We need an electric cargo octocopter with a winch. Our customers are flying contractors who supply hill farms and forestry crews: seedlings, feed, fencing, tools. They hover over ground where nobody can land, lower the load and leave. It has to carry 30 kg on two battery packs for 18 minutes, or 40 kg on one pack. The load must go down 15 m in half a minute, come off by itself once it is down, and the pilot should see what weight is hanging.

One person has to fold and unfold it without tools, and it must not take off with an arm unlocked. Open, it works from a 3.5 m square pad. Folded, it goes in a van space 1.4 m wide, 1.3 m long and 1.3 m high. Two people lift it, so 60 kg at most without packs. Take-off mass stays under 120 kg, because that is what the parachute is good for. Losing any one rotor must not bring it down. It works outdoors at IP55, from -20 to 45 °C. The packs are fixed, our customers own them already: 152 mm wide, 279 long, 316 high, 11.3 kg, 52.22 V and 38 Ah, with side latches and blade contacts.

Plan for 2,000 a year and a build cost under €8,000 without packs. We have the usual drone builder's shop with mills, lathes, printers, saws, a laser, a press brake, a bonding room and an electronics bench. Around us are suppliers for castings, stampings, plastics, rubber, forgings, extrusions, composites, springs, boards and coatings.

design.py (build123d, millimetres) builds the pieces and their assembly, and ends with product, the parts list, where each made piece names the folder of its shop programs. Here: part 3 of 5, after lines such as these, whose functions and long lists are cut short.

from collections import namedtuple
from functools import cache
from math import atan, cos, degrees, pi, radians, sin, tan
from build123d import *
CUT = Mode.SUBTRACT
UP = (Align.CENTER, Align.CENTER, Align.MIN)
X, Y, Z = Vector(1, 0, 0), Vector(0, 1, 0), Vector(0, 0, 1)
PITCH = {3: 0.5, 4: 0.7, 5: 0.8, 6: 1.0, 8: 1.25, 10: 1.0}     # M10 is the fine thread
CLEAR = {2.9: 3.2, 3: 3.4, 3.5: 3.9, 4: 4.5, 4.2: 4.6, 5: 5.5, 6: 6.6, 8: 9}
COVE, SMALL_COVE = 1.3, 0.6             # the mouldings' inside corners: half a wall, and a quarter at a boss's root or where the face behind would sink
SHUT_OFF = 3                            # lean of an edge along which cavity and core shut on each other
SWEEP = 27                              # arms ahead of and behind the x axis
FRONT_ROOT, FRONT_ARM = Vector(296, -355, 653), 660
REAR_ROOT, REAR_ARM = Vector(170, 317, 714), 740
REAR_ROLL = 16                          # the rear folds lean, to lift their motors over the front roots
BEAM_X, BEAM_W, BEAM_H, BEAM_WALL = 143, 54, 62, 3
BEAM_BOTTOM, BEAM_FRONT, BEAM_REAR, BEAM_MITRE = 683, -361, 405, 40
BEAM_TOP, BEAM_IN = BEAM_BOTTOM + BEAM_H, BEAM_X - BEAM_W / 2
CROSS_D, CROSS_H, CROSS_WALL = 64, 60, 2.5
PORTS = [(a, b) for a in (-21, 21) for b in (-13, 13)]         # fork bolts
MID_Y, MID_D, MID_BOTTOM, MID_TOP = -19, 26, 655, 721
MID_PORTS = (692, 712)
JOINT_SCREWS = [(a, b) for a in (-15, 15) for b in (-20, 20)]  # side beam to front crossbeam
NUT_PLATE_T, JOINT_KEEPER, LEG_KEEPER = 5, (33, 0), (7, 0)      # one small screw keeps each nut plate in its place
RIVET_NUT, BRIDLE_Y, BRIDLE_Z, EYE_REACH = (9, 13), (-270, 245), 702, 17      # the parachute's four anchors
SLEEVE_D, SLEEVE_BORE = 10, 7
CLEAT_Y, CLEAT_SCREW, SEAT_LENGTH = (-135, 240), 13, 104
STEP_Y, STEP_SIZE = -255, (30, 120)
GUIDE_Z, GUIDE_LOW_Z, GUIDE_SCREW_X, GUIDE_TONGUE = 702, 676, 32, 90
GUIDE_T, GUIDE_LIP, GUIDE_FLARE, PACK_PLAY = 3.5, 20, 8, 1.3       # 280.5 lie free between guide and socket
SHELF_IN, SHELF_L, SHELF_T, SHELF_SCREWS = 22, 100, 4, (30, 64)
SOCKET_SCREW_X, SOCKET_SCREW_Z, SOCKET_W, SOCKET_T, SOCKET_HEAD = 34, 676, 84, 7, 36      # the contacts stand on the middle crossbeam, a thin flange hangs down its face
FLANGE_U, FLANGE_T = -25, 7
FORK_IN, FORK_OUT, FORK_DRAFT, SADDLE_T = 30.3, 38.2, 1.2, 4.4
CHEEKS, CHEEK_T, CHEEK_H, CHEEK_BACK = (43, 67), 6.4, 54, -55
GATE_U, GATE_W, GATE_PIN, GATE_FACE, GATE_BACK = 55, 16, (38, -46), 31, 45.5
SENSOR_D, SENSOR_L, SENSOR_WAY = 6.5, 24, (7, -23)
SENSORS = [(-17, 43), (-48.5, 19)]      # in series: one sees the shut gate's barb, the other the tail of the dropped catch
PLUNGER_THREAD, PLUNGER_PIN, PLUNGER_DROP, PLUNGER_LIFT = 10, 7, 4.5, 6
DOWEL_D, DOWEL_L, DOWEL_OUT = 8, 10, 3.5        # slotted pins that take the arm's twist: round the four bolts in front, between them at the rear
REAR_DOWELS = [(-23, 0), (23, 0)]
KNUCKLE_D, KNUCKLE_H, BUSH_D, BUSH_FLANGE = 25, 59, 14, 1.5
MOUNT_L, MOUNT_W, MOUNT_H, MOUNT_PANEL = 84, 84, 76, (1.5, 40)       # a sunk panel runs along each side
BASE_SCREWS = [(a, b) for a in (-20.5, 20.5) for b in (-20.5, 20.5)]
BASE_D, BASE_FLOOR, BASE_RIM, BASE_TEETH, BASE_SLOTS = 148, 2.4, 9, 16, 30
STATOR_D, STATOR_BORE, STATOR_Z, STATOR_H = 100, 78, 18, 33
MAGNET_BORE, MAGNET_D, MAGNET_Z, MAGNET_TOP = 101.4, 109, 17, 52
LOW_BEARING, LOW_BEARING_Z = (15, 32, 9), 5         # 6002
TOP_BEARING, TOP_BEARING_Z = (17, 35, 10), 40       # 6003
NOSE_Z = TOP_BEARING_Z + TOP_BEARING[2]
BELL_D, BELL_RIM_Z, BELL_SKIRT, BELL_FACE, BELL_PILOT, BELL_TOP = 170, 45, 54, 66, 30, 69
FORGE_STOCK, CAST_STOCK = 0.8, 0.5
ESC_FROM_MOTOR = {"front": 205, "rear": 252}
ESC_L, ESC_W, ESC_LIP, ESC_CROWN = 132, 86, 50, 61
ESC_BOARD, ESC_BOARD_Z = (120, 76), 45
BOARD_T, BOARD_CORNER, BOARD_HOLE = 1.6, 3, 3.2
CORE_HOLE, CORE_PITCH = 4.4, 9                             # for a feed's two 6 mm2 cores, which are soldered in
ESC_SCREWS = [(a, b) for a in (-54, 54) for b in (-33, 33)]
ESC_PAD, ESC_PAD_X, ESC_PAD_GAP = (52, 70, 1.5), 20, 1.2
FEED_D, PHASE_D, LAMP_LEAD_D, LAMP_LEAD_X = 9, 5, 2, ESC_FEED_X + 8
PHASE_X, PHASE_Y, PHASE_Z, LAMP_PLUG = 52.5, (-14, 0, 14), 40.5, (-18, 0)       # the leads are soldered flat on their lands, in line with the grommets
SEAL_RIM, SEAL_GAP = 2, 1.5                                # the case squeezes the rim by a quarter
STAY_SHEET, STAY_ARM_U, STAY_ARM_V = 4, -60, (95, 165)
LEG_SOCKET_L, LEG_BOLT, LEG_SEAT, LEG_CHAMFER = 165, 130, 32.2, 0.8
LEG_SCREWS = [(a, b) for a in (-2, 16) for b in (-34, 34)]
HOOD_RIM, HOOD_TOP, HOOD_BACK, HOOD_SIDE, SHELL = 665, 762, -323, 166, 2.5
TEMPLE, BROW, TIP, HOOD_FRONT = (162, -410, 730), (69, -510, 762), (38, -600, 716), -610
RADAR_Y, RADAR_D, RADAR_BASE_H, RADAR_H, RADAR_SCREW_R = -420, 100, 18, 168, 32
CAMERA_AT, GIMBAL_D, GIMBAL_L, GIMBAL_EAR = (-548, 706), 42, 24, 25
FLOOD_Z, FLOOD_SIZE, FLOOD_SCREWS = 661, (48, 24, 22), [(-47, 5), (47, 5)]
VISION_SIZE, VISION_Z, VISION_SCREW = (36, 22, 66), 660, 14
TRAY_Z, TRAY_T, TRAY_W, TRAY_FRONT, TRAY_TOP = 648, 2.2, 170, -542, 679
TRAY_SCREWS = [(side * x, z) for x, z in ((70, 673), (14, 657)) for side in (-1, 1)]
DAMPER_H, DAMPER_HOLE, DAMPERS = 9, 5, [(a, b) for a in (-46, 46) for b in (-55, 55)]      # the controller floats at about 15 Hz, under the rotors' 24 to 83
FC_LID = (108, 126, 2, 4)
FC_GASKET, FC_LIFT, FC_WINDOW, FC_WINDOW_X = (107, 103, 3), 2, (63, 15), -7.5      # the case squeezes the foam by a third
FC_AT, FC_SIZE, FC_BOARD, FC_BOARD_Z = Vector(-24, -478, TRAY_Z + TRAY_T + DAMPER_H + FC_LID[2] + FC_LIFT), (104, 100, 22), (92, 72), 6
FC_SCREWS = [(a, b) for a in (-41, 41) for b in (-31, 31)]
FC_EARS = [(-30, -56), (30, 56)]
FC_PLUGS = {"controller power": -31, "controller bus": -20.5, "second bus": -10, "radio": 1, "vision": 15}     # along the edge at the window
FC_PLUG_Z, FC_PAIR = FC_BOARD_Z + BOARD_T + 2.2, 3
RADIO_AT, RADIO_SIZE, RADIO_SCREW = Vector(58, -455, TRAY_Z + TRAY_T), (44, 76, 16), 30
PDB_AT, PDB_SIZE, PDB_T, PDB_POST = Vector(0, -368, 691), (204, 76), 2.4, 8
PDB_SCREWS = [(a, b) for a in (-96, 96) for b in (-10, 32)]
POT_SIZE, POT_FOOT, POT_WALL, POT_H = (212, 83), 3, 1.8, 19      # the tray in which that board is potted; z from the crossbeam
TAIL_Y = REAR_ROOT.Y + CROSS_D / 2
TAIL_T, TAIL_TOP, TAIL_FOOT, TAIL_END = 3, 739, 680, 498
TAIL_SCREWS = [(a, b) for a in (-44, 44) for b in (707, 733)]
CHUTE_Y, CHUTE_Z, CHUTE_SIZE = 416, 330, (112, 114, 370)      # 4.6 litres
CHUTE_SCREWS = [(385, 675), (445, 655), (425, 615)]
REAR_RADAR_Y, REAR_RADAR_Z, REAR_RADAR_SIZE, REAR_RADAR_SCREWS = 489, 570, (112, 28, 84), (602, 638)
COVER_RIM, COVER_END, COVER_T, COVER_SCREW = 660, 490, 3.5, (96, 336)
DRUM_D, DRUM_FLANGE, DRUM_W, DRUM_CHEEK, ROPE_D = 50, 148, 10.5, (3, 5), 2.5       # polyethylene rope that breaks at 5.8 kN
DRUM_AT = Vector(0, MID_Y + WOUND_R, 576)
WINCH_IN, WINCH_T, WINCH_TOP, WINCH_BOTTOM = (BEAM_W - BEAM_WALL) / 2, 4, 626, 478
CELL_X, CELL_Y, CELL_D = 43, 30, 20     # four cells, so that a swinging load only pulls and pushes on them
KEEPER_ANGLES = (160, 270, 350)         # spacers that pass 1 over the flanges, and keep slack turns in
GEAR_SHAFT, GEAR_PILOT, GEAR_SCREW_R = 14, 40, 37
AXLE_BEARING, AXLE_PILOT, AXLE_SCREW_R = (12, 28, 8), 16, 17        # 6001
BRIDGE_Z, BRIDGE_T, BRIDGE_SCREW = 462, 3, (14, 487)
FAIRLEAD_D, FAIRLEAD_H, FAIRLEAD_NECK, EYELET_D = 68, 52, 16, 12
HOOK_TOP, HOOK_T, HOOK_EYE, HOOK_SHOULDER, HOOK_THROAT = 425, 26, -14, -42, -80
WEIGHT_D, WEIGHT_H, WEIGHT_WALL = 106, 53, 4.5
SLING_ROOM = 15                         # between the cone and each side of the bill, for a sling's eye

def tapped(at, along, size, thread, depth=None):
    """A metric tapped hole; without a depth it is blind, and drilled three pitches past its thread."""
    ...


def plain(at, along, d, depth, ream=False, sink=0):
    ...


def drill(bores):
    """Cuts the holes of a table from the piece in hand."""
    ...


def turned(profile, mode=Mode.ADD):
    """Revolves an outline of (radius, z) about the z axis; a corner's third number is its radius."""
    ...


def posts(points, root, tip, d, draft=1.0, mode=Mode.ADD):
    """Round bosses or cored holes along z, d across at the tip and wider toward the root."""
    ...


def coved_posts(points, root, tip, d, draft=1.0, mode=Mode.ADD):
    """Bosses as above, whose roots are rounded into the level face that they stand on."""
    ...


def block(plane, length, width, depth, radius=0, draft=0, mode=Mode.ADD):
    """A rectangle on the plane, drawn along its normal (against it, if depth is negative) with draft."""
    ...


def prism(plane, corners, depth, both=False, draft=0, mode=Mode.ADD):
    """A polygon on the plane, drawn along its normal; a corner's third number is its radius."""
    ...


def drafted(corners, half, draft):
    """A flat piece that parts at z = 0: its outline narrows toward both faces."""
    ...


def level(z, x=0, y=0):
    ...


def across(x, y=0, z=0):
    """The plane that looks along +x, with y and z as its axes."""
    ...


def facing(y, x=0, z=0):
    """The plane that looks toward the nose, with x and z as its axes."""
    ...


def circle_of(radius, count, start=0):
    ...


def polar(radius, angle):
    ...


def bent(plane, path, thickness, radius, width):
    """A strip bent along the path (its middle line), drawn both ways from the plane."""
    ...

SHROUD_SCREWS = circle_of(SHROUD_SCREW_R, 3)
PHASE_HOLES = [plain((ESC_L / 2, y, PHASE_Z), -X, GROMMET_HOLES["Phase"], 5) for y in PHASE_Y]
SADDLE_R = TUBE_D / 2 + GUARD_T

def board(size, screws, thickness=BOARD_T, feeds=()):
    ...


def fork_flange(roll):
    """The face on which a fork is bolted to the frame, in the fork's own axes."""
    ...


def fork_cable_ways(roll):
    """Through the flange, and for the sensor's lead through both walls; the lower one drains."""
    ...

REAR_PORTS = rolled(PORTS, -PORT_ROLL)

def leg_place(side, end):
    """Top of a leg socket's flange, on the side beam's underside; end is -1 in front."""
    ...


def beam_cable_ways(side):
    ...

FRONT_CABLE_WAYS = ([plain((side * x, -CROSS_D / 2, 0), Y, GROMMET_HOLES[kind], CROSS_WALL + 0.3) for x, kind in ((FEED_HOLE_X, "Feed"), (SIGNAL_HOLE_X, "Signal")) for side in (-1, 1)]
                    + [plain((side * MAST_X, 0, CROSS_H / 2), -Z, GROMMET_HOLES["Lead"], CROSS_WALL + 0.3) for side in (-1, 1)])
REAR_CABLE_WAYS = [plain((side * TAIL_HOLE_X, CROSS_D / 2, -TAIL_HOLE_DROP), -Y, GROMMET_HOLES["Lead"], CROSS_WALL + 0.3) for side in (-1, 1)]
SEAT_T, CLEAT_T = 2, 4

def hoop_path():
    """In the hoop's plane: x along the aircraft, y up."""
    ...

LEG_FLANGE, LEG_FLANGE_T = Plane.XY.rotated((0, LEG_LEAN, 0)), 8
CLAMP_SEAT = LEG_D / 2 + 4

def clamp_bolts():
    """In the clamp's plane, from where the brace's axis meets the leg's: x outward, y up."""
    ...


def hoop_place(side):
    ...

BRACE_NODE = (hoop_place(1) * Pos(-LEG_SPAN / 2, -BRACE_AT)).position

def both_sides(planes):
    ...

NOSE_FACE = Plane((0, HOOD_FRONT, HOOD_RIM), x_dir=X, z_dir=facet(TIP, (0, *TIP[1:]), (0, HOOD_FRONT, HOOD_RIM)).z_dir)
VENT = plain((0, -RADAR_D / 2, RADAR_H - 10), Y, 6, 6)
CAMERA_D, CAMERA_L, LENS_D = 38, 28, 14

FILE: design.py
TRAY_BACK = FRONT_ROOT.Y - CROSS_D / 2
RADIO_SCREWS = [(RADIO_AT.X, RADIO_AT.Y + side * RADIO_SCREW) for side in (-1, 1)]
TRAY_WALL = 3
TRAY_HOLES = [plain((x, TRAY_BACK, z), -Y, CLEAR[4.2], TRAY_WALL + 1) for x, z in TRAY_SCREWS]


@cache
def avionics_tray_casting():
    """A floor between two gussets, stiff far above the rotors' speed; the draft of its back wall is all on the inside, as its back is milled."""
    length, floor, height = TRAY_BACK - TRAY_FRONT, TRAY_Z + TRAY_T, TRAY_TOP - TRAY_Z
    with BuildPart() as tray:
        block(level(TRAY_Z, 0, TRAY_BACK + CAST_STOCK - length / 2), TRAY_W, length + 2 * CAST_STOCK, height, 3, 1)
        prism(Plane.YZ, [(TRAY_FRONT - 1, TRAY_Z), (TRAY_BACK + 2, TRAY_Z), (TRAY_BACK + 2, TRAY_TOP), (TRAY_BACK - 8, TRAY_TOP), (TRAY_FRONT - 1, floor + 4)], TRAY_W, both=True, mode=Mode.INTERSECT)
        block(level(floor, 0, (TRAY_FRONT + 2.4 + TRAY_BACK - TRAY_WALL) / 2), TRAY_W - 7, length - 2.4 - TRAY_WALL, height, 1.5, -1.5, CUT)
        posts([(FC_AT.X + x, FC_AT.Y + y) for x, y in DAMPERS], floor, TRAY_Z, DAMPER_HOLE, mode=CUT)
        posts(RADIO_SCREWS, floor, TRAY_Z, CLEAR[3], mode=CUT)
    return tray.part


def make_avionics_tray():
    with BuildPart() as tray:
        add(avionics_tray_casting())
        block(facing(TRAY_BACK, 0, TRAY_Z), 2 * TRAY_W, 100, -3, mode=CUT)
        drill(TRAY_HOLES)
    return tray.part


def make_controller_lid():
    """Shuts the controller's case from below, and stands on the dampers."""
    with BuildPart() as lid:
        block(Plane.XY, *FC_LID)
        drill([plain((x, y, 0), Z, d, FC_LID[2]) for d, points in ((DAMPER_HOLE, DAMPERS), (CLEAR[3], FC_EARS)) for x, y in points])
    return lid.part


def pot_room(height):
    with BuildPart() as room:
        block(level(POT_FOOT + POT_WALL), POT_SIZE[0] - 2 * POT_WALL - 1.2, POT_SIZE[1] - 2 * POT_WALL - 1.2, height - POT_FOOT - POT_WALL, 2, -1)
        fillet(room.faces().sort_by(Axis.Z)[0].edges(), COVE)
        coved_posts(PDB_SCREWS, POT_FOOT + POT_WALL, PDB_POST, 7, mode=CUT)
    return room.part


def make_potting_tray():
    with BuildPart() as tray:
        block(level(POT_H), *POT_SIZE, POT_FOOT - POT_H, 4, 1)
        coved_posts(PDB_SCREWS, POT_FOOT, 0, 7)
        add(pot_room(POT_H), mode=CUT)
        posts(PDB_SCREWS, PDB_POST, 0, CLEAR[2.9], 0.5, CUT)
    return tray.part


def potting():
    """Soft polyurethane, poured once the board is wired and tested: it buries every contact, and is heaped over the battery lugs."""
    with BuildPart() as resin:
        add(pot_room(POT_H - 0.5))
        for side in (-1, 1):
            for x, y in BATTERY_STUDS:
                block(level(POT_H - 0.5, side * x, y), TERMINAL_PITCH + 15, 15, 10, 3, 5)
        block(level(PDB_POST), *PDB_SIZE, PDB_T, BOARD_CORNER, mode=CUT)
        posts(PDB_SCREWS, PDB_POST + PDB_T, PDB_POST + PDB_T + 2.5, 5.6, 0.5, CUT)
    return resin.part


FC_VENT = plain((-FC_SIZE[0] / 2, 0, 13), X, VENT.d, 4)       # for the barometer
FC_HOLES = [*[tapped((x, y, FC_BOARD_Z + BOARD_T), Z, 3, 7) for x, y in FC_SCREWS], *[tapped((x, y, -FC_LIFT), Z, 3, 6 + FC_LIFT, 6 + FC_LIFT) for x, y in FC_EARS], FC_VENT]


def fc_window():
    """The plugs' way out, toward the crossbeam."""
    with BuildPart() as window:
        block(level(0, FC_WINDOW_X, FC_SIZE[1] / 2), FC_WINDOW[0], 10, FC_WINDOW[1], draft=3)
    return window.part


@cache
def controller_case_casting():
    length, width, height = FC_SIZE
    with BuildPart() as case:
        block(Plane.XY, length, width, height, 6, 1.5)
        with BuildSketch():
            with Locations(*[(x, y * 0.95) for x, y in FC_EARS]):
                SlotOverall(14, 9, rotation=90)
        extrude(amount=6, taper=2)
        posts(FC_EARS, 0, -FC_LIFT, 7.6, 3)
        block(Plane.XY, length - 4.4, width - 4.4, height - 2.2, 4, 2, CUT)
        with BuildSketch(level(height)):
            with GridLocations(8, 0, 11, 1):
                Rectangle(2.2, width - 12)
        extrude(amount=8, taper=2.5)
        posts(FC_SCREWS, height - 1, FC_BOARD_Z + BOARD_T, 6.2, 2)
        add(fc_window(), mode=CUT)
    return case.part


def make_flight_controller_case():
    with BuildPart() as case:
        add(controller_case_casting())
        drill(FC_HOLES)
    return case.part


def make_controller_gasket():
    with BuildPart() as gasket:
        block(Plane.XY, *FC_GASKET, 7)
    return gasket.part


ENTRY_OUTLINE = [(side * (FC_WINDOW[0] / 2 - 0.05 - (1 + up) / 2 * FC_WINDOW[1] * tan(radians(3))), up * (FC_WINDOW[1] / 2 - 0.02)) for side, up in ((-1, -1), (1, -1), (1, 1), (-1, 1))]
ENTRY_HOLES = [plain((FC_PLUGS[name] + x - FC_WINDOW_X, FC_PLUG_Z - FC_WINDOW[1] / 2, 0), Z, d - 0.5, 3)
               for name, x, d in (("controller power", 0, 4), ("controller bus", 0, 4), ("second bus", 0, 4), ("radio", 0, 3), ("vision", -FC_PAIR, 3), ("vision", FC_PAIR, 3))]


def make_cable_entry():
    # Shuts the case's window, tight on the leads; the slits by which they go in are not drawn
    with BuildPart() as entry:
        prism(Plane.XY, ENTRY_OUTLINE, 3)
        drill(ENTRY_HOLES)
    return entry.part


def make_flight_controller_board():
    return board(FC_BOARD, FC_SCREWS)


def make_distribution_board():
    return board(PDB_SIZE, PDB_SCREWS, PDB_T, [(side * x + s * CORE_PITCH / 2, y) for pairs in FEED_STUDS.values() for x, y in pairs for side in (-1, 1) for s in (-1, 1)])


# Tail

TAIL_X = (CHUTE_SIZE[0] + TAIL_T) / 2
TAIL_BEND = [(-TAIL_X, TAIL_Y + 10), (-TAIL_X, TAIL_Y + TAIL_T / 2), (TAIL_X, TAIL_Y + TAIL_T / 2), (TAIL_X, TAIL_Y + 10)]
TAIL_CHEEK = [(TAIL_Y + 8, TAIL_TOP), (TAIL_Y + 16, TAIL_TOP, 6), (TAIL_END, 647, 6), (TAIL_END, 592, 6), (420, 602, 10), (TAIL_Y + 16, TAIL_FOOT, 6), (TAIL_Y + 8, TAIL_FOOT)]
TAIL_FIXINGS = CHUTE_SCREWS + [(REAR_RADAR_Y, z) for z in REAR_RADAR_SCREWS]


def make_tail_bracket():
    """A stirrup whose cheeks take the canister's recoil edge-on, and hold the rear radar behind it; the canopy pulls on its bridle."""
    t = TAIL_T
    with BuildPart() as bracket:
        bent(level((TAIL_TOP + TAIL_FOOT) / 2), TAIL_BEND, t, t, TAIL_TOP - TAIL_FOOT)
        for side in (-1, 1):
            prism(across(side * TAIL_X), TAIL_CHEEK, t / 2, both=True)
        drill([*[plain((x, TAIL_Y, z), Y, CLEAR[6], t) for x, z in TAIL_SCREWS], *[plain((side * CHUTE_SIZE[0] / 2, y, z), X * side, CLEAR[5], t) for y, z in TAIL_FIXINGS for side in (-1, 1)]])
    return bracket.part


COVER_DECK, COVER_HALF = REAR_ROOT.Z + CROSS_H / 2, BEAM_IN - 1


def cover_body(inset):
    side = lambda x, y, out, lean: Plane((x, y, COVER_RIM), z_dir=Vector(out).normalized() + Z * tan(radians(lean)))
    planes = [side(0, COVER_END, Y, 12), side(0, COVER_SCREW[1] - 10 - 4 * inset, -Y, 1), Plane((0, TAIL_Y + 6, COVER_DECK + COVER_T), z_dir=(0, 0.3, 1)),
              *both_sides([side(COVER_HALF, 0, X, 1.5), side(COVER_HALF, BEAM_REAR + 20, (1, 0.7), 10)])]
    with BuildPart() as body:
        block(level(COVER_RIM - bool(inset), 0, 400), 300, 300, COVER_DECK + COVER_T - inset - COVER_RIM + bool(inset))
        for plane in planes:
            split(bisect_by=plane.offset(-inset), keep=Keep.BOTTOM)
        if inset:
            fillet(body.edges() - body.faces().sort_by(Axis.Z)[0].edges(), inset / 4)
    return body.part


def cover_notch():
    with BuildPart() as notch:
        block(level(COVER_RIM - 1, 0, TAIL_Y - 25), 300, 60, COVER_DECK + 1 - COVER_RIM, draft=3)
    return notch.part


def make_tail_cover():
    with BuildPart() as cover:
        add(cover_body(0))
        add(cover_body(COVER_T), mode=CUT)
        add(cover_notch(), mode=CUT)
        block(level(COVER_RIM + 40, 0, CHUTE_Y), CHUTE_SIZE[0] - 2, CHUTE_SIZE[1] - 2, COVER_DECK + 4 - COVER_RIM - 40, 12, -1, CUT)
        posts([(side * COVER_SCREW[0], COVER_SCREW[1]) for side in (-1, 1)], COVER_DECK + COVER_T, COVER_DECK, CLEAR[3.5], mode=CUT)
    return cover.part


# Winch

GEAR_SCREWS = [(DRUM_AT.Y + y, DRUM_AT.Z + z) for y, z in circle_of(GEAR_SCREW_R, 4, 45)]
AXLE_SCREWS = [(DRUM_AT.Y + y, DRUM_AT.Z + z) for y, z in circle_of(AXLE_SCREW_R, 3, 90)]
BRIDGE_SCREWS = [(MID_Y + side * BRIDGE_SCREW[0], BRIDGE_SCREW[1]) for side in (-1, 1)]
CLINCH_HOLE = 5.4
WINCH_NUTS = [*[(1, *p) for p in GEAR_SCREWS + BRIDGE_SCREWS], *[(-1, *p) for p in AXLE_SCREWS + BRIDGE_SCREWS]]
FAIRLEAD_SCREWS = [(-13, 0), (13, 0)]


KEEPERS = [(DRUM_AT.Y + y, DRUM_AT.Z + z) for y, z in (polar((DRUM_FLANGE + SLEEVE_D) / 2 + 1, angle) for angle in KEEPER_ANGLES)]
CELLS = [(side * CELL_X, MID_Y + y) for side in (-1, 1) for y in (-CELL_Y, CELL_Y)]
CHEEK_FRONT, CHEEK_SHOULDER = MID_Y - CELL_Y - 13, WINCH_TOP - 14
CHEEK_OUTLINE = [(CHEEK_FRONT, CHEEK_SHOULDER), (62, CHEEK_SHOULDER, 6), (116, 572, 8), (116, 552, 8), (34, 486, 8), (MID_Y + 25, WINCH_BOTTOM, 8), (MID_Y - 25, WINCH_BOTTOM, 3), (CHEEK_FRONT, 560, 8)]


def cheek_bend(side):
    """The flange turns outward, under two load cells."""
    x, z = side * (WINCH_IN + WINCH_T / 2), WINCH_TOP - WINCH_T / 2
    return [(x, CHEEK_SHOULDER - 2), (x, z), (side * (CELL_X + CELL_D / 2), z)]


def winch_cheek(side, bore):
    t, out = WINCH_T, WINCH_IN + WINCH_T
    with BuildPart() as cheek:
        prism(across(side * WINCH_IN), CHEEK_OUTLINE, side * t)
        bent(facing(MID_Y), cheek_bend(side), t, t, 2 * (MID_Y - CHEEK_FRONT))
        drill([*[plain((x, y, WINCH_TOP), -Z, CLEAR[5], t) for x, y in CELLS if x * side > 0], plain((side * out, DRUM_AT.Y, DRUM_AT.Z), -X * side, bore + 0.2, t),
               *[plain((side * out, y, z), -X * side, CLEAR[6], t) for y, z in KEEPERS],
               *[plain((side * out, y, z), -X * side, CLINCH_HOLE, t) for s, y, z in WINCH_NUTS if s == side]])
    return cheek.part


def make_motor_cheek():
    return winch_cheek(1, GEAR_PILOT)


def make_axle_cheek():
    return winch_cheek(-1, AXLE_PILOT)


BRIDGE_X = WINCH_IN + WINCH_T + BRIDGE_T / 2
BRIDGE_W, BRIDGE_TOP = 50, BRIDGE_SCREW[1] + 9
BRIDGE_BENDS = [(-BRIDGE_X, BRIDGE_TOP), (-BRIDGE_X, BRIDGE_Z + BRIDGE_T / 2), (BRIDGE_X, BRIDGE_Z + BRIDGE_T / 2), (BRIDGE_X, BRIDGE_TOP)]


def make_guide_bridge():
    t, x = BRIDGE_T, BRIDGE_X
    with BuildPart() as bridge:
        bent(facing(MID_Y), BRIDGE_BENDS, t, t, BRIDGE_W)
        drill([plain((0, MID_Y, BRIDGE_Z), Z, FAIRLEAD_NECK + 0.2, t), *[plain((x, MID_Y, BRIDGE_Z), Z, CLEAR[3], t) for x, y in FAIRLEAD_SCREWS],
               *[plain((side * (x + t / 2), y, z), -X * side, CLEAR[4], t) for y, z in BRIDGE_SCREWS for side in (-1, 1)]])
    return bridge.part


DRUM_HALF, DRUM_HUB, DRUM_BOSS = 16, -6, 40
DRUM_SIDE = [(DRUM_BOSS / 2, DRUM_HALF), (DRUM_BOSS / 2, DRUM_W / 2 + DRUM_CHEEK[1]), (DRUM_FLANGE / 2, DRUM_W / 2 + DRUM_CHEEK[0])]
DRUM_SEAT, AXLE_SEAT = AXLE_BEARING[1] - 0.02, AXLE_BEARING[0] - 0.02       # N7 for the ring that turns under the load; g7 for the one that stands, so the greased axle slides in
DRUM_ANCHOR = plain((DRUM_D / 2 + 2, 0, DRUM_W / 2 + DRUM_CHEEK[1]), -Z, 3.5, DRUM_CHEEK[1])      # the rope is knotted outside it, and three turns stay on
DRUM_KEYWAY = {"type": "keyway", "w": 5, "to": GEAR_SHAFT / 2 + 2.3}        # DIN 6885 for a 14 shaft


def make_winch_drum():
    """z along its axis, toward the gear motor."""
    r, flange, h, seat = DRUM_D / 2, DRUM_FLANGE / 2, DRUM_HALF, DRUM_SEAT / 2
    with BuildPart() as drum:
        half = [*DRUM_SIDE, (flange, DRUM_W / 2), (r, DRUM_W / 2)]
        turned([(seat, -h), *[(x, -z) for x, z in half], *half[::-1], (GEAR_SHAFT / 2, h), (GEAR_SHAFT / 2, DRUM_HUB),
                (seat - 2, DRUM_HUB), (seat - 2, AXLE_BEARING[2] - h), (seat, AXLE_BEARING[2] - h)])
        block(level(DRUM_HUB, DRUM_KEYWAY["to"] / 2), DRUM_KEYWAY["to"], DRUM_KEYWAY["w"], h - DRUM_HUB, mode=CUT)
        drill([DRUM_ANCHOR])
    return drum.part


AXLE_FLANGE = (44, 4)
AXLE_SHOULDER = WINCH_T + WINCH_IN - DRUM_HALF
AXLE_PROFILE = [(AXLE_SEAT / 2 - 0.5, AXLE_SHOULDER + AXLE_BEARING[2]), (AXLE_SEAT / 2, AXLE_SHOULDER + AXLE_BEARING[2] - 0.5), (AXLE_SEAT / 2, AXLE_SHOULDER),
                (AXLE_PILOT / 2, AXLE_SHOULDER), (AXLE_PILOT / 2, 0), (AXLE_FLANGE[0] / 2, 0), (AXLE_FLANGE[0] / 2, -AXLE_FLANGE[1])]
AXLE_HOLES = [plain((x, y, 0), -Z, CLEAR[4], AXLE_FLANGE[1]) for x, y in circle_of(AXLE_SCREW_R, 3, 90)]


def make_drum_axle():
    with BuildPart() as axle:
        turned([(0, AXLE_PROFILE[0][1]), *AXLE_PROFILE, (0, -AXLE_FLANGE[1])])
        drill(AXLE_HOLES)
    return axle.part


DOCK_HOLE = plain((0, FAIRLEAD_D / 2 + 1, 5.5 - FAIRLEAD_H), -Y, SENSOR_D + 0.1, 7)     # for the sensor that stops the winch as the counterweight comes home


def fairlead_notch():
    with BuildPart() as notch:
        block(level(-FAIRLEAD_H - 1, 0, -FAIRLEAD_D / 2), 32, FAIRLEAD_D - 20, 24, draft=6)
    return notch.part

@cache
def fairlead_moulding():
    """Holds the ceramic eyelet on which the rope runs, and its bell docks the counterweight; z from the bridge's underside."""
    r, neck, seat = FAIRLEAD_D / 2, FAIRLEAD_NECK / 2, EYELET_D / 2 + 0.05
    with BuildPart() as fairlead:
        turned([(seat + 0.05, BRIDGE_T), (neck - 0.05, BRIDGE_T), (neck, 0), (20.5, 0), (r - 0.05, 2 - FAIRLEAD_H), (r, -FAIRLEAD_H), (r - 3, -FAIRLEAD_H), (18.2, -3, COVE), (5.2, -3), (5.2, -2), (seat, -2)])
        posts(FAIRLEAD_SCREWS, 0, -3, CLEAR[3], mode=CUT)
        add(fairlead_notch(), mode=CUT)
    return fairlead.part


def make_fairlead():
    with BuildPart() as fairlead:
        add(fairlead_moulding())
        drill([DOCK_HOLE])
    return fairlead.part


HOOK_HOLES = [plain((0, HOOK_SHOULDER + WEIGHT_WALL + 3.3, HOOK_T / 2), -Z, 6, HOOK_T),
              *[plain((0, HOOK_EYE, side * HOOK_T / 2), -Z * side, 8, HOOK_T / 2 + 1, sink=14) for side in (-1, 1)]]


@cache
def hook_forging():
    """Drawn flat from the top of its eye: the bill points to -x. It is open, so a slack sling slips off on touchdown."""
    z = HOOK_THROAT
    with BuildPart() as hook:
        drafted([(-13, 0, 11), (13, 0, 11), (13, HOOK_SHOULDER, 1), (18.5, HOOK_SHOULDER, 4), (31, z + 4, 30), (26, z - 32, 20), (-26, z - 32, 22), (-46, z + 14, 4), (-35, z + 19, 4),
                 (-15, z - 15, 12), (14, z - 15, 12), (12, z + 20, 10), (-19, HOOK_SHOULDER - 12, 4), (-19, HOOK_SHOULDER, 3), (-13, HOOK_SHOULDER, 1)], HOOK_T / 2, 5)
    return hook.part


def make_cargo_hook():
    with BuildPart() as hook:
        add(hook_forging())
        drill(HOOK_HOLES)
    return hook.part


def weight_notches():
    with BuildPart() as notches:
        block(level(-WEIGHT_H - 1, 0, 35), HOOK_T + 6.5, 70, WEIGHT_H - 8, draft=SHUT_OFF)
        gap = HOOK_T / 2 + SLING_ROOM
        prism(facing(0), [(-gap - 3, -WEIGHT_H - 1), (gap + 3, -WEIGHT_H - 1), (gap, -22), (19, -1), (-19, -1), (-gap, -22)], WEIGHT_D)
    return notches.part


def make_counterweight():
    """A cone over the hook, notched widely in front for the sling, and behind for the hook's back; z from the hook's shoulder."""
    r, t, top = WEIGHT_D / 2, WEIGHT_WALL, 29
    with BuildPart() as weight:
        turned([(0, 0), (top - t, 0), (top - t + 1, -16), (r - t - 1, -WEIGHT_H), (r, -WEIGHT_H), (r - 0.07, 4 - WEIGHT_H), (top + 1, -15), (top - 0.5, t), (0, t)])
        block(level(t), HOOK_T + 1.5, 28.5, -t, 1, 2, CUT)
        add(weight_notches(), mode=CUT)
    return weight.part


# Bought parts. Standard ones have their catalogue sizes; the units (radars, radio, parachute, gear motor, gimbal) have estimated ones

@cache
def cap_screw(d, length):
    head, key = {3: (5.5, 2.5), 4: (7, 3), 5: (8.5, 4), 6: (10, 5), 8: (13, 6)}[d]
    with BuildPart() as screw:
        turned([(0, -length), (d / 2, -length), (d / 2, 0), (head / 2, 0), (head / 2, 0.9 * d), (0.45 * head, d), (0, d)])
        with BuildSketch(level(d)):
            RegularPolygon(key / 2, 6, major_radius=False)
        extrude(amount=-0.55 * d, mode=CUT)
    return screw.part


@cache
def tapping_screw(d, length):
    with BuildPart() as screw:
        turned([(0, -length), (0.1 * d, -length), (d / 2, 0.8 * d - length), (d / 2, 0), (0.95 * d, 0), (0.95 * d, 0.48 * d), (0.62 * d, 0.83 * d), (0, 0.83 * d)])
    return screw.part


@cache
def ring(bore, outside, height):
    with BuildPart() as part:
        turned([(bore / 2, 0), (outside / 2, 0), (outside / 2, height), (bore / 2, height)])
    return part.part


@cache
def nut(d, flats, height, collar=0):
    with BuildPart() as part:
        with BuildSketch():
            RegularPolygon(flats / 2, 6, major_radius=False)
        extrude(amount=height)
        Cylinder(0.46 * flats, height + collar, align=UP)
        Hole(d / 2)
    return part.part


def revolved(profile):
    with BuildPart() as part:
        turned(profile)
    return part.part


def grommet(hole, grip=3, bore=None, tight=0.1):
    """Pushed into a cable way up to its flange at z = 0; its barb lies behind the wall."""
    r, inside = hole / 2 + tight, (bore or hole - 2.4) / 2
    return revolved([(inside, -grip - 1.8), (r - 0.5, -grip - 1.8), (r + 0.4, -grip - 0.4), (r + 0.4, -grip), (r, -grip), (r, 0), (r + 1.4, 0), (r + 1.4, 1.5), (inside, 1.5)])


def spring_pin(d, length):
    """Coiled, and drawn as it sits in its hole."""
    return ring(0.6 * d, d + 0.08, length)


def set_screw(d, length):
    with BuildPart() as screw:
        turned([(0, -length), (d / 2 - 0.6, -length), (d / 2, 0.6 - length), (d / 2, 0), (0, 0)])
        with BuildSketch():
            RegularPolygon(d / 4, 6, major_radius=False)
        extrude(amount=-0.55 * d, mode=CUT)
    return screw.part


def bearing_rings(bore, outside, width):
    split_d = round(bore + 0.32 * (outside - bore), 1)
    return ring(bore, split_d, width), ring(split_d + 0.4, outside, width)


def clip(bore, outside, height, gap):
    with BuildPart() as part:
        add(ring(bore, outside, height))
        block(level(0, outside / 2), outside, gap, height, mode=CUT)
    return part.part


def stator():
    """A wound 100 x 33 stack of 24 slots."""
    with BuildPart() as part:
        add(ring(STATOR_BORE + 0.1, STATOR_D, STATOR_H))
        with BuildSketch(level(-3.5)):
            with PolarLocations(STATOR_D / 2 - 4.5, 24):
                Rectangle(7, 8.5)
        extrude(amount=STATOR_H + 7)
        with BuildSketch():                         # the cooling air's way between the coils
            with PolarLocations(STATOR_D / 2 - 4.5, 24, 7.5):
                Rectangle(7, 2)
        extrude(amount=STATOR_H, mode=CUT)
    return part.part


@cache
def countersunk_screw(d, length, head, height, key=0):
    """z from the top of its head."""
    with BuildPart() as screw:
        turned([(0, -length), (d / 2, -length), (d / 2, -height), (head / 2, 0), (0, 0)])
        with BuildSketch():
            RegularPolygon((key or d / 2) / 2, 6, major_radius=False)
        extrude(amount=-0.6 * height, mode=CUT)
    return screw.part


def plunger_body():
    """A mini index plunger, M10 x 1; z from the face that it is screwed onto."""
    with BuildPart() as body:
        add(nut(PLUNGER_PIN + 0.1, 12, 4))
        with Locations((0, 0, -6)):
            add(ring(PLUNGER_PIN + 0.1, PLUNGER_THREAD, 6))
    return body.part


def plunger_pin():
    r, tip = PLUNGER_PIN / 2, KNUCKLE_H / 2 - PLUNGER_DROP - FORK_OUT
    return revolved([(0, tip), (r - 0.6, tip), (r, tip + 0.6), (r, 4), (6.5, 4), (6.5, 8), (9, 10), (9, 13), (7.5, 14.5), (0, 14.5)])


def rivet_nut():
    """With a small countersunk head; the bulge that setting raises behind the wall is left out"""
    r = RIVET_NUT[0] / 2
    return revolved([(3, -RIVET_NUT[1]), (r, -RIVET_NUT[1]), (r, -0.5), (r + 0.5, 0), (3, 0)])


def eye_bolt():
    """DIN 580 M6; z from the face that it bears on."""
    with BuildPart() as bolt:
        turned([(0, -13), (3, -13), (3, 0), (8.5, 0), (8.5, 2), (5, 7), (0, 7)])
        with Locations((0, 0, EYE_REACH)):
            Torus(11, 3, rotation=(90, 0, 0))
    return bolt.part


def damper():
    """A hollow silicone ball with a barbed stem at each end; z from the tray's top."""
    r, h = DAMPER_HOLE / 2 + 0.1, DAMPER_H
    stem = lambda t: [(r, 0), (r, t), (r + 0.5, t), (r - 0.6, t + 2), (1.2, t + 2)]
    return revolved([*[(x, -z) for x, z in stem(TRAY_T)[::-1]], (4, 0), (5.5, h / 3), (5.5, 2 * h / 3), (4, h), *[(x, h + z) for x, z in stem(FC_LID[2])],
                     (1.2, h - 1), (3.4, h - 1), (4.6, h / 2), (3.4, 1), (1.2, 1)])


def inline_plug(lead_d, d, length):
    """Both halves, mated, about their middle."""
    r, h = d / 2, length / 2
    half = [(lead_d / 2, h), (lead_d / 2 + 0.8, h), (r - 0.6, 0.6 * h), (r - 0.6, 0.25 * h), (r, 0.25 * h)]
    return revolved([*[(x, -z) for x, z in half], *half[::-1]])


def cased(size, radius, holes=()):
    """A unit in a rounded case, standing on z = 0."""
    with BuildPart() as unit:
        block(Plane.XY, *size, radius)
        drill(holes)
    return unit.part


def threads_of(holes):
    return [{"male": False, "d": b.tap, "pitch": PITCH[b.tap], "from": tuple(b.at), "to": tuple(b.at + b.along * b.thread)} for b in holes if b.tap]


RADAR_HOLES = [tapped((x, y, 0), Z, 4, 9) for x, y in circle_of(RADAR_SCREW_R, 3, 90)]
RADIO_HOLES = [tapped((0, side * RADIO_SCREW, 0), Z, 3, 8) for side in (-1, 1)]
CHUTE_HOLES = [tapped((side * CHUTE_SIZE[0] / 2, y - CHUTE_Y, z - CHUTE_Z), -X * side, 5, 11) for y, z in CHUTE_SCREWS for side in (-1, 1)]
REAR_RADAR_HOLES = [tapped((side * REAR_RADAR_SIZE[0] / 2, 0, z - REAR_RADAR_Z), -X * side, 5, 11) for z in REAR_RADAR_SCREWS for side in (-1, 1)]
CUTTER_HOLES = [tapped((x, y, 0), Z, 3, 8) for x, y in FAIRLEAD_SCREWS] + [plain((0, 0, 0), Z, 14, 14)]
CELL_H = MID_BOTTOM - SHELF_T - WINCH_TOP
CELL_HOLES = [tapped((0, 0, 0), Z, 5, 9, 11), tapped((0, 0, CELL_H), -Z, 5, 9, 11)]


def drum_unit(d, height, holes):
    with BuildPart() as unit:
        Cylinder(d / 2, height, align=UP)
        chamfer(unit.edges().sort_by(Axis.Z)[-1], d / 25)
        drill(holes)
    return unit.part


def vision_module():
    """Two cameras, one over the other, in a hooded case; z points ahead."""
    width, depth, height = VISION_SIZE
    with BuildPart() as module:
        block(Plane.XY, width, height, depth, 4)
        for y, tall in ((-4, 40), (25, 8)):
            block(level(depth, 0, y), 20 if y < 0 else 26, tall, -4, 2, mode=CUT)
        posts([(0, -14), (0, 6)], depth - 4, depth - 1, 13, 20)
        posts([(0, -5)], 0, -5, 7.4, 2)             # the lead's boot lines the hole in the crossbeam
        drill([b for side in (-1, 1) for b in (plain((side * VISION_SCREW, -5, 0), Z, CLEAR[2.9], 4), plain((side * VISION_SCREW, -5, 4), Z, 6, depth))])
    return module.part


SOCKET_FLOOR = 2.8
SOCKET_THREAD = tapped((-SOCKET_SCREW_X, SOCKET_SCREW_Z - MID_TOP, 0), Z, 4, SOCKET_T, SOCKET_T)


def battery_socket():
    """z points into the bay from the middle crossbeam's face, y up from its top; each socket's screw goes into the other's thread."""
    hang, screw = MID_TOP - SOCKET_SCREW_Z + 10, (SOCKET_SCREW_X, SOCKET_SCREW_Z - MID_TOP)
    with BuildPart() as socket:
        block(level(0, 0, (SOCKET_HEAD - hang) / 2), SOCKET_W, SOCKET_HEAD + hang, SOCKET_T, 4)
        block(level(0, 0, SOCKET_HEAD / 2), SOCKET_W, SOCKET_HEAD, 0.2 - MID_D / 2, 4)
        with BuildSketch(level(SOCKET_T, 0, SOCKET_HEAD / 2 + 5)):      # open at the top, where the pack's blades slide in
            with GridLocations(9, 0, 6, 1):
                Rectangle(3, SOCKET_HEAD)
        extrude(amount=-14, mode=CUT)
        drill([SOCKET_THREAD, plain((*screw, 0), Z, CLEAR[4], SOCKET_T), plain((*screw, SOCKET_FLOOR), Z, 8, SOCKET_T)])
    return socket.part


def gimbal_stator():
    with BuildPart() as motor:
        turned([(4, 0), (GIMBAL_D / 2, 0), *[p for z in (5, 9, 13) for p in ((GIMBAL_D / 2, z), (GIMBAL_D / 2 - 1.5, z + 1), (GIMBAL_D / 2, z + 2))], (GIMBAL_D / 2, GIMBAL_L - 4.3), (4, GIMBAL_L - 4.3)])
        with BuildSketch():
            SlotCenterToCenter(2 * GIMBAL_EAR, 8)
            Circle(4.5, mode=CUT)
        extrude(amount=2)
        drill([plain((side * GIMBAL_EAR, 0, 0), Z, CLEAR[3], 2) for side in (-1, 1)])
    return motor.part


def camera_module():
    with BuildPart() as camera:
        block(Plane.XY, 18, 18, 19, 2)
        with Locations(facing(-9, 0, 10)):
            Cylinder(LENS_D / 2, 11, align=UP)
    return camera.part


FLOOD_AT = Location(facing(HOOD_FRONT + FLOOD_SIZE[1] - 9, 0, FLOOD_Z))
FLOOD_EARS = Plane(FLOOD_AT.inverse() * Location(NOSE_FACE.offset(-SHELL)))
FLOOD_HOLES = [tapped(FLOOD_EARS.from_local_coords(p), -FLOOD_EARS.z_dir, 3, 5, 5) for p in FLOOD_SCREWS]


def floodlight():
    """z points ahead; its two ears lie behind the nose's face."""
    width, depth, height = FLOOD_SIZE
    with BuildPart() as lamp:
        block(Plane.XY, width, height, depth - 4, 1)
        block(level(depth - 4), width - 8, height - 8, -5, 2, mode=CUT)
        block(level(depth - 9, 0, -1), 22, 8, 4, 2)
        block(FLOOD_EARS * Pos(0, FLOOD_SCREWS[1][1]), 2 * FLOOD_SCREWS[1][0] + 9, 8, -5, 3)
        drill(FLOOD_HOLES)
    return lamp.part


def eyelet():
    with BuildPart() as part:
        add(ring(7, EYELET_D, 4.9))
        fillet(part.edges().filter_by(GeomType.CIRCLE).group_by(SortBy.RADIUS)[0], 2)
    return part.part


def gear_motor():
    with BuildPart() as motor:
        turned([(10.2, -WINCH_T), (GEAR_PILOT / 2, -WINCH_T), (GEAR_PILOT / 2, 0), (42, 0), (42, 4), (31, 4), (31, 52), (29, 52), (29, 112), (25, 112), (25, 130), (0, 130), (0, 10.2), (10.2, 10.2)])
        drill([plain((x, y, 0), Z, CLEAR[4], 4) for x, y in circle_of(GEAR_SCREW_R, 4, 45)])
    return motor.part


def gear_shaft():
    """In the drum's axes."""
    face, r = DRUM_HALF, GEAR_SHAFT / 2 - 0.01
    with BuildPart() as shaft:
        turned([(0, -6), (r - 0.5, -6), (r, -5.5), (r, face), (10, face), (10, WINCH_IN + WINCH_T + 10), (0, WINCH_IN + WINCH_T + 10)])
        block(level(-4.5, r - 0.4), 5, DRUM_KEYWAY["w"] - 0.02, 20)
    return shaft.part


# Where each copy stands, what it moves with, and the order of assembly

PLACES, BODIES, JOINS, ORDER, JOINTS, STOPS, DRIVES, SPRINGS, CABLES = {}, {"frame": []}, [], [], [], [], [], [], []
SCREWS = {}


def put(piece, place, body="frame"):
    """Sets down a copy, and gives its name."""
    PLACES.setdefault(piece, []).append(Location(place) if isinstance(place, Plane) else place)
    BODIES.setdefault(body, []).append(name := f"{piece}-{len(PLACES[piece])}")
    return name


def point(frame, *at):
    return (frame * Pos(*at)).position


def way(frame, direction):
    return point(frame, direction) - frame.position


def seat(frame, at, out):
    """A place in the frame, with z along out."""
    return frame * Location(Plane(at, z_dir=out))


def step(copies, come_from=None, travel=60):
    copies = [copies] if isinstance(copies, str) else copies
    return {"put": copies, **({"from": [round(c, 6) for c in come_from], "travel": travel} if come_from else {})}


def group(name, steps):
    ORDER.append({"group": name, "steps": steps})
    return "@" + name


def screws(d, length, frame, points, out, body="frame", lock="thread lock"):
    """Cap screws of a metric size, tapping screws of another; their heads bear at the points and face out."""
    piece = f"M{d}x{length} screw, {lock}" if d in PITCH else f"Tapping screw {d}x{length}"
    SCREWS[piece] = (d, length)
    return step([put(piece, seat(frame, p, out), body) for p in points], way(frame, out), length + 8)


def nuts(frame, points, out):
    return step([put("Lock nut", seat(frame, p, out)) for p in points], way(frame, out), 15)


def hinge(name, on, at, axis, span=None, **more):
    JOINTS.append({"name": name, "type": "hinge", "on": on, "moves": name, "at": tuple(at), "axis": tuple(axis), **({"range": span} if span else {}), **more})


def cable(d, finish, *through):
    CABLES.append({"d": d, "finish": finish, "through": [[body, tuple(at), tuple(Vector(heading).normalized())] for body, at, heading in through]})


WORLD, FLIP, SIDES = Location(), Rot(180, 0, 0), {"left": -1, "right": 1}
FRONT_CROSS, REAR_CROSS = Pos(0, FRONT_ROOT.Y, FRONT_ROOT.Z), Pos(0, REAR_ROOT.Y, REAR_ROOT.Z)
POSE = {  # heading of each rotor's hub, and how far each of the two blades lies off it
    "front left": ((-22, 32, 21), (30, -20, -38)), "front right": ((22, -19, -12), (-30, 39, 21)),
    "rear left": ((15, -6, -15), (45, -20, -46)), "rear right": ((-15, 18, 11), (-45, 50, 33))}


class Arm:
    """The frames of one arm: at its fold pin, its fork, its gate and its motors."""

    def __init__(self, end, side):
        self.end, self.side, self.name = end, SIDES[side], f"{end} {side}"
        root, self.length, sweep, self.roll = (FRONT_ROOT, FRONT_ARM, -SWEEP, 0) if end == "front" else (REAR_ROOT, REAR_ARM, SWEEP, REAR_ROLL)
        self.heading = sweep if side == "right" else 180 - sweep
        self.hand = self.side if end == "front" else -self.side
        self.pin = Pos(self.side * root.X, root.Y, root.Z) * Rot(0, 0, self.heading) * Pos(-FLANGE_U, 0)
        self.fork = self.pin * Rot(self.roll if self.hand > 0 else 180 - self.roll, 0, 0)
        self.gate = self.fork * Location(Plane((GATE_U, 0, 0), x_dir=Y, z_dir=X * self.hand))
        self.tip = self.pin * Pos(self.length, 0)
        self.esc = self.tip * Pos(-ESC_FROM_MOTOR[end], 0)
        self.flange = self.fork * Location(fork_flange(self.roll * self.hand))
        self.body = self.name + " arm"


ARMS = [Arm(end, side) for end in ("rear", "front") for side in SIDES]


def fit_grommets(wall, place, holes):
    for hole in holes:
        grommet = put(f"Grommet {hole.d}", seat(place, hole.at, -hole.along))
        ORDER.append(step(grommet, way(place, -hole.along), hole.depth + 6))
        JOINS.append([grommet, wall, "press"])     # tight in its hole, and held by its barb


def fit_rivet_nuts(wall, places):
    copies = [put("Rivet nut", place) for place in places]
    ORDER.append(step(copies, way(places[0], Z), 20))
    JOINS.extend([copy, wall, "crimp"] for copy in copies)


def build_frame():
    front, rear = put("Front crossbeam", FRONT_CROSS), put("Rear crossbeam", REAR_CROSS)
    ORDER.append(step(front))
    for name, s in SIDES.items():
        joint = FRONT_CROSS * Pos(s * BEAM_X, 0, CROSS_H / 2) * Rot(0, 0, 90 - 90 * s)
        ORDER.extend([step(put("Joint nut plate", joint * Pos(0, 0, -CROSS_WALL - NUT_PLATE_T)), X * s, 190), screws(4, 10, joint, [JOINT_KEEPER], Z)])
        ORDER.append(step(put(f"{name.title()} side beam", WORLD), Z, 40))
        ORDER.append(screws(5, 12, Pos(s * BEAM_X, FRONT_ROOT.Y, BEAM_BOTTOM + BEAM_WALL), JOINT_SCREWS, Z))
    ORDER.append(step([rear, put("Middle crossbeam", Pos(0, MID_Y))], Z, 100))
    for name, s in SIDES.items():
        grommet = put("Grommet 21", seat(WORLD, (s * (BEAM_IN + BEAM_WALL), REAR_ROOT.Y, REAR_ROOT.Z), X * s))
        ORDER.append({"put": [grommet], "path": [[s * 12, 0, 0], [0, 120, 0]]})
        JOINS.append([grommet, f"{name.title()} side beam-1", "press"])
        ports = [(MID_Y, z) for z in MID_PORTS] + [(REAR_ROOT.Y + a, REAR_ROOT.Z + b) for a, b in REAR_PORTS]
        for end in (-1, 1):
            plate = put("Leg nut plate", leg_place(s, end) * Pos(*LEG_KEEPER, BEAM_WALL) * Rot(0, 0, 90 - 90 * end) * Pos(-Vector(LEG_KEEPER)))
            ORDER.extend([step(plate, Y, 180) if end > 0 else {"put": [plate], "path": [[0, 0, 10], [0, -190, 0]]}, screws(4, 10, leg_place(s, end), [LEG_KEEPER], -Z)])
        anchors = [Location(Plane((s * BEAM_IN, y, BRIDLE_Z), x_dir=Z, z_dir=-X * s)) for y in BRIDLE_Y]
        fit_rivet_nuts(f"{name.title()} side beam-1", anchors)
        ORDER.append(step([put("Bridle eye", anchor) for anchor in anchors], -X * s, 20))
        ORDER.append(step([put("Crush sleeve", seat(WORLD, (s * (BEAM_IN + BEAM_WALL), y, z), X * s)) for y, z in ports], X * s))
        lug = Pos(s * (BEAM_X + BEAM_W / 2), MID_Y) * Rot(0, 0, 90 - 90 * s)
        ORDER.extend([step(put("Stay lug", lug), X * s, 20), screws(6, 70, lug, [(STAY_SHEET, 0, z) for z in MID_PORTS], X)])
    fit_grommets(front, FRONT_CROSS, FRONT_CABLE_WAYS)
    fit_grommets(rear, REAR_CROSS, REAR_CABLE_WAYS)
    for name, s in SIDES.items():
        fit_grommets(f"{name.title()} side beam-1", WORLD, beam_cable_ways(s))
    for arm in ARMS:
        arm.fork_copy = put("Front fork" if arm.end == "front" else f"{arm.name.split()[1].title()} rear fork", arm.fork)
        front = arm.end == "front"
        dowels = [put("Fork dowel", arm.flange * Pos(a, b, DOWEL_OUT - DOWEL_L)) for a, b in (PORTS if front else REAR_DOWELS)]
        JOINS.extend([dowel, "Front crossbeam-1" if front else f"{arm.name.split()[1].title()} side beam-1", "press"] for dowel in dowels)
        ORDER.extend([step(dowels, X * arm.side, 15), step(arm.fork_copy, X * arm.side, 30), screws(6, 30 if front else 80, arm.flange * Pos(0, 0, FLANGE_T), PORTS, Z)])
        sensors = [put("Lock sensor", arm.fork * Location(across(CHEEKS[0] + CHEEK_T / 2 - SENSOR_L, v, w * arm.hand))) for v, w in SENSORS]
        ORDER.append(step(sensors, way(arm.fork, -X), 12))
        JOINS.extend([sensor, arm.fork_copy, "glue"] for sensor in sensors)
        main, *walls = fork_cable_ways(arm.roll * arm.hand)
        fit_grommets(arm.fork_copy, arm.fork, [main, walls[arm.hand > 0]])


def build_legs():
    legs = {}
    for s in SIDES.values():
        hoop_at = hoop_place(s)
        sockets = [leg_place(s, end) * Location(LEG_FLANGE).inverse() for end in (-1, 1)]
        for place in sockets:
            ORDER.extend([step(put("Leg socket", place), -Z, 20), screws(6, 20, place * Location(LEG_FLANGE) * Pos(0, 0, -LEG_FLANGE_T), LEG_SCREWS, -Z)])
        legs[s] = put("Landing hoop", hoop_at)
        ORDER.append(step(legs[s], way(hoop_at, -Y), 90))
        for place in sockets:
            half = LEG_SEAT / 2 + 3.4
            ORDER.extend([screws(5, 50, place, [(0, -half, -LEG_BOLT)], -Y), nuts(place, [(0, half, -LEG_BOLT)], Y)])
        for bend in hoop_path().edges().filter_by(GeomType.CIRCLE).sort_by(Axis.Y)[:2]:
            foot = put("Foot", hoop_at * Pos(bend.arc_center) * Rot(-90, 0, 0))
            ORDER.append(step(foot, way(hoop_at, -Y), 30))
            JOINS.append([foot, legs[s], "glue"])
    ahead = X.cross(way(hoop_place(1), Y)).normalized()
    brace_at = Location(Plane((0, BRACE_NODE.Y, BRACE_NODE.Z), x_dir=X, z_dir=ahead))
    ORDER.append(step(put("Cross brace", brace_at), ahead, 60))
    for s in SIDES.values():
        outward = brace_at * Pos(s * BRACE_NODE.X, 0) * Rot(0, 90 - 90 * s, 0)
        for piece, place in (("Brace clamp A", outward), ("Brace clamp B", outward * Rot(0, 180, 0))):
            ORDER.append(step(put(piece, place), way(place, Z), 30))
        ORDER.extend([screws(5, 50, outward, [(x, y, s * CLAMP_SEAT) for x, y in clamp_bolts()], Z * s),
                      nuts(outward, [(x, y, -s * CLAMP_SEAT) for x, y in clamp_bolts()], -Z * s)])


def build_bays():
    for name, s in SIDES.items():
        beam, top = f"{name.title()} side beam-1", Pos(s * BEAM_X, 0, BEAM_TOP)
        for y in CLEAT_Y:
            ORDER.extend([step(put("Battery seat", top * Pos(0, y)), Z, 10), step(put("Battery cleat", top * Pos(0, y, SEAT_T)), Z, 10),
                          screws(3.5, 13, top * Pos(0, y, SEAT_T + CLEAT_T), [(-CLEAT_SCREW, 0), (CLEAT_SCREW, 0)], Z)])
        pad = put("Grip pad", top * Pos(s * 5, STEP_Y))
        plug = put("Beam plug", Plane((s * BEAM_X, BEAM_REAR, BEAM_BOTTOM + BEAM_H / 2), x_dir=X, z_dir=Y))
        ORDER.extend([step(pad, Z, 10), step(plug, Y, 15)])
        JOINS.extend([[pad, beam, "glue"], [plug, beam, "glue"]])
    for y, out, row in ((FRONT_ROOT.Y, Y, GUIDE_LOW_Z), (REAR_ROOT.Y, -Y, GUIDE_Z)):
        place = Location(Plane(Vector(0, y, GUIDE_Z) + out * CROSS_D / 2, x_dir=Z.cross(out), z_dir=out))
        ORDER.extend([step(put("Battery guide", place), out, 30), step([put("Guide screw", place * Pos(s * GUIDE_SCREW_X, row - GUIDE_Z, GUIDE_T)) for s in (-1, 1)], out, 20)])
    for turn in (0, 180):
        shelf = Pos(0, MID_Y, MID_BOTTOM) * Rot(0, 0, turn)
        ORDER.extend([step(put("Pack shelf", shelf), -Z, 65), screws(5, 10, shelf, [(x, 0, -SHELF_T) for x in SHELF_SCREWS], -Z)])
    sockets = [Pos(0, MID_Y, MID_TOP) * Rot(0, 0, turn) * Location(facing(-MID_D / 2)) for turn in (0, 180)]
    ORDER.extend([*[step(put("Battery socket", p), way(p, Z), 20) for p in sockets], *[screws(4, 35, p, [(SOCKET_SCREW_X, SOCKET_SCREW_Z - MID_TOP, SOCKET_FLOOR)], Z) for p in sockets]])


def build_motor(arm, layer, flip):
    """The stator, bearings and shaft are pressed and glued together on the bench; the bell slides on once the base is bolted to the mount."""
    name, body, up = f"{arm.name} {layer} rotor", arm.body, way(flip, Z)
    fixed = arm.tip * flip * Pos(0, 0, MOUNT_H / 2)
    turning = Pos(arm.tip.position) * Rot(0, 0, POSE[arm.name][layer == "lower"][0]) * flip * Pos(0, 0, MOUNT_H / 2)
    base, coil = put("Motor base", fixed, body), put("Motor stator", fixed * Pos(0, 0, STATOR_Z), body)
    low, top = ([put(f"{size} bearing {part} ring", fixed * Pos(0, 0, z), on) for part, on in (("inner", name), ("outer", body))]
                for size, z in (("Small", LOW_BEARING_Z), ("Large", TOP_BEARING_Z)))
    shaft, bell, magnets = put("Motor shaft", turning, name), put("Motor bell", turning, name), put("Motor magnet ring", turning * Pos(0, 0, MAGNET_Z), name)
    JOINS.extend([[coil, base, "glue"], [top[1], base, "press"], [low[0], shaft, "press"], [top[0], shaft, "press"], [magnets, bell, "glue"]])
    spindle = group(f"{arm.name} {layer} spindle", [step(shaft), step(low, -up, 20), step(top, up, 40)])
    core = group(f"{arm.name} {layer} motor", [step(base), step(coil, up), step(put("Preload washer", fixed * Pos(0, 0, LOW_BEARING_Z - 1), body), up), step(spindle, up),
                                               step(put("Circlip", fixed * Pos(0, 0, NOSE_Z), body), up, 25),
                                               step(put("Motor shroud", fixed, body), up, 50), screws(3, 8, fixed * Pos(0, 0, BASE_TEETH + 2), SHROUD_SCREWS, Z, body)])
    rotor = group(name, [step(bell), step(magnets, -up, 20)])
    hinge(name, body, arm.tip.position, Z * blade_hand(arm, layer))
    DRIVES.append({"joint": name, "by": [coil, magnets], "rated": 9, "peak": 16, "speed": 15000, "brake": False})
    arm.hubs[layer] = turning * Pos(0, 0, BELL_FACE)
    return [step(core, up, 20), screws(6, 14, fixed * Pos(0, 0, BASE_FLOOR + 2), BASE_SCREWS, Z, body), step(rotor, up, 70),
            step(put("Shaft washer", turning * Pos(0, 0, BELL_TOP), name), up, 10), screws(8, 16, turning, [(0, 0, BELL_TOP + 2)], Z, name)]


def blade_hand(arm, layer):
    """1 where the rotor turns anticlockwise, seen from above: diagonal rotors alike, neighbours and coaxial ones opposed."""
    return arm.hand if layer == "upper" else -arm.hand


def phase_ways(arm, flip):
    """The corners of the three leads from a speed controller to its motor."""
    esc, motor = arm.esc * flip, arm.tip * flip * Pos(0, 0, MOUNT_H / 2 + BASE_TEETH - 3.3)
    return [[*(point(esc, x, y, PHASE_Z) for x in (PHASE_X, ESC_L / 2 + 14)), *(point(motor, *polar(r, 180 + slot * 360 / BASE_SLOTS)) for r in (BASE_D / 2 + 14, STATOR_D / 2 - 3))]
            for y, slot in zip(PHASE_Y, (1, 0, -1))]


def build_esc(arm, layer, flip):
    at, body = arm.esc * flip, arm.body
    down, guard, case = way(at, -Z), put("ESC guard", at, body), put("ESC case", at, body)
    pad = put("Thermal pad", at * Pos(ESC_PAD_X, 0, ESC_BOARD_Z), body)
    grommets, seal = [put("Grommet 8", seat(at, hole.at, X), body) for hole in PHASE_HOLES], put("ESC seal", at, body)
    closure = [step(guard), step(seal, -down, 60)]
    if (arm.end, layer) != ("front", "upper"):      # no lamp hangs on this one
        plug = put("Blanking plug", at * Pos(LAMP_LEAD_X, 0, SADDLE_R + SEAL_RIM), body)
        closure.append(step(plug, -down, 10))
        JOINS.append([plug, seal, "press"])
    steps = [step(case), step(grommets, way(at, X), 10), step(pad, down), step(put("ESC board", at * Pos(0, 0, ESC_BOARD_Z) * FLIP, body), down),
             step(group(f"{arm.name} {layer} guard", closure), down, 70),
             screws(3, 10, at * Pos(0, 0, ESC_BOARD_Z - BOARD_T - 2.4), ESC_SCREWS, -Z, body, "thread lock, sealed head")]
    JOINS.extend([[guard, arm.tube, "clamp"], [pad, case, "glue"], *[[g, case, "press"] for g in grommets]])
    return step(group(f"{arm.name} {layer} controller", steps), -down, 50)
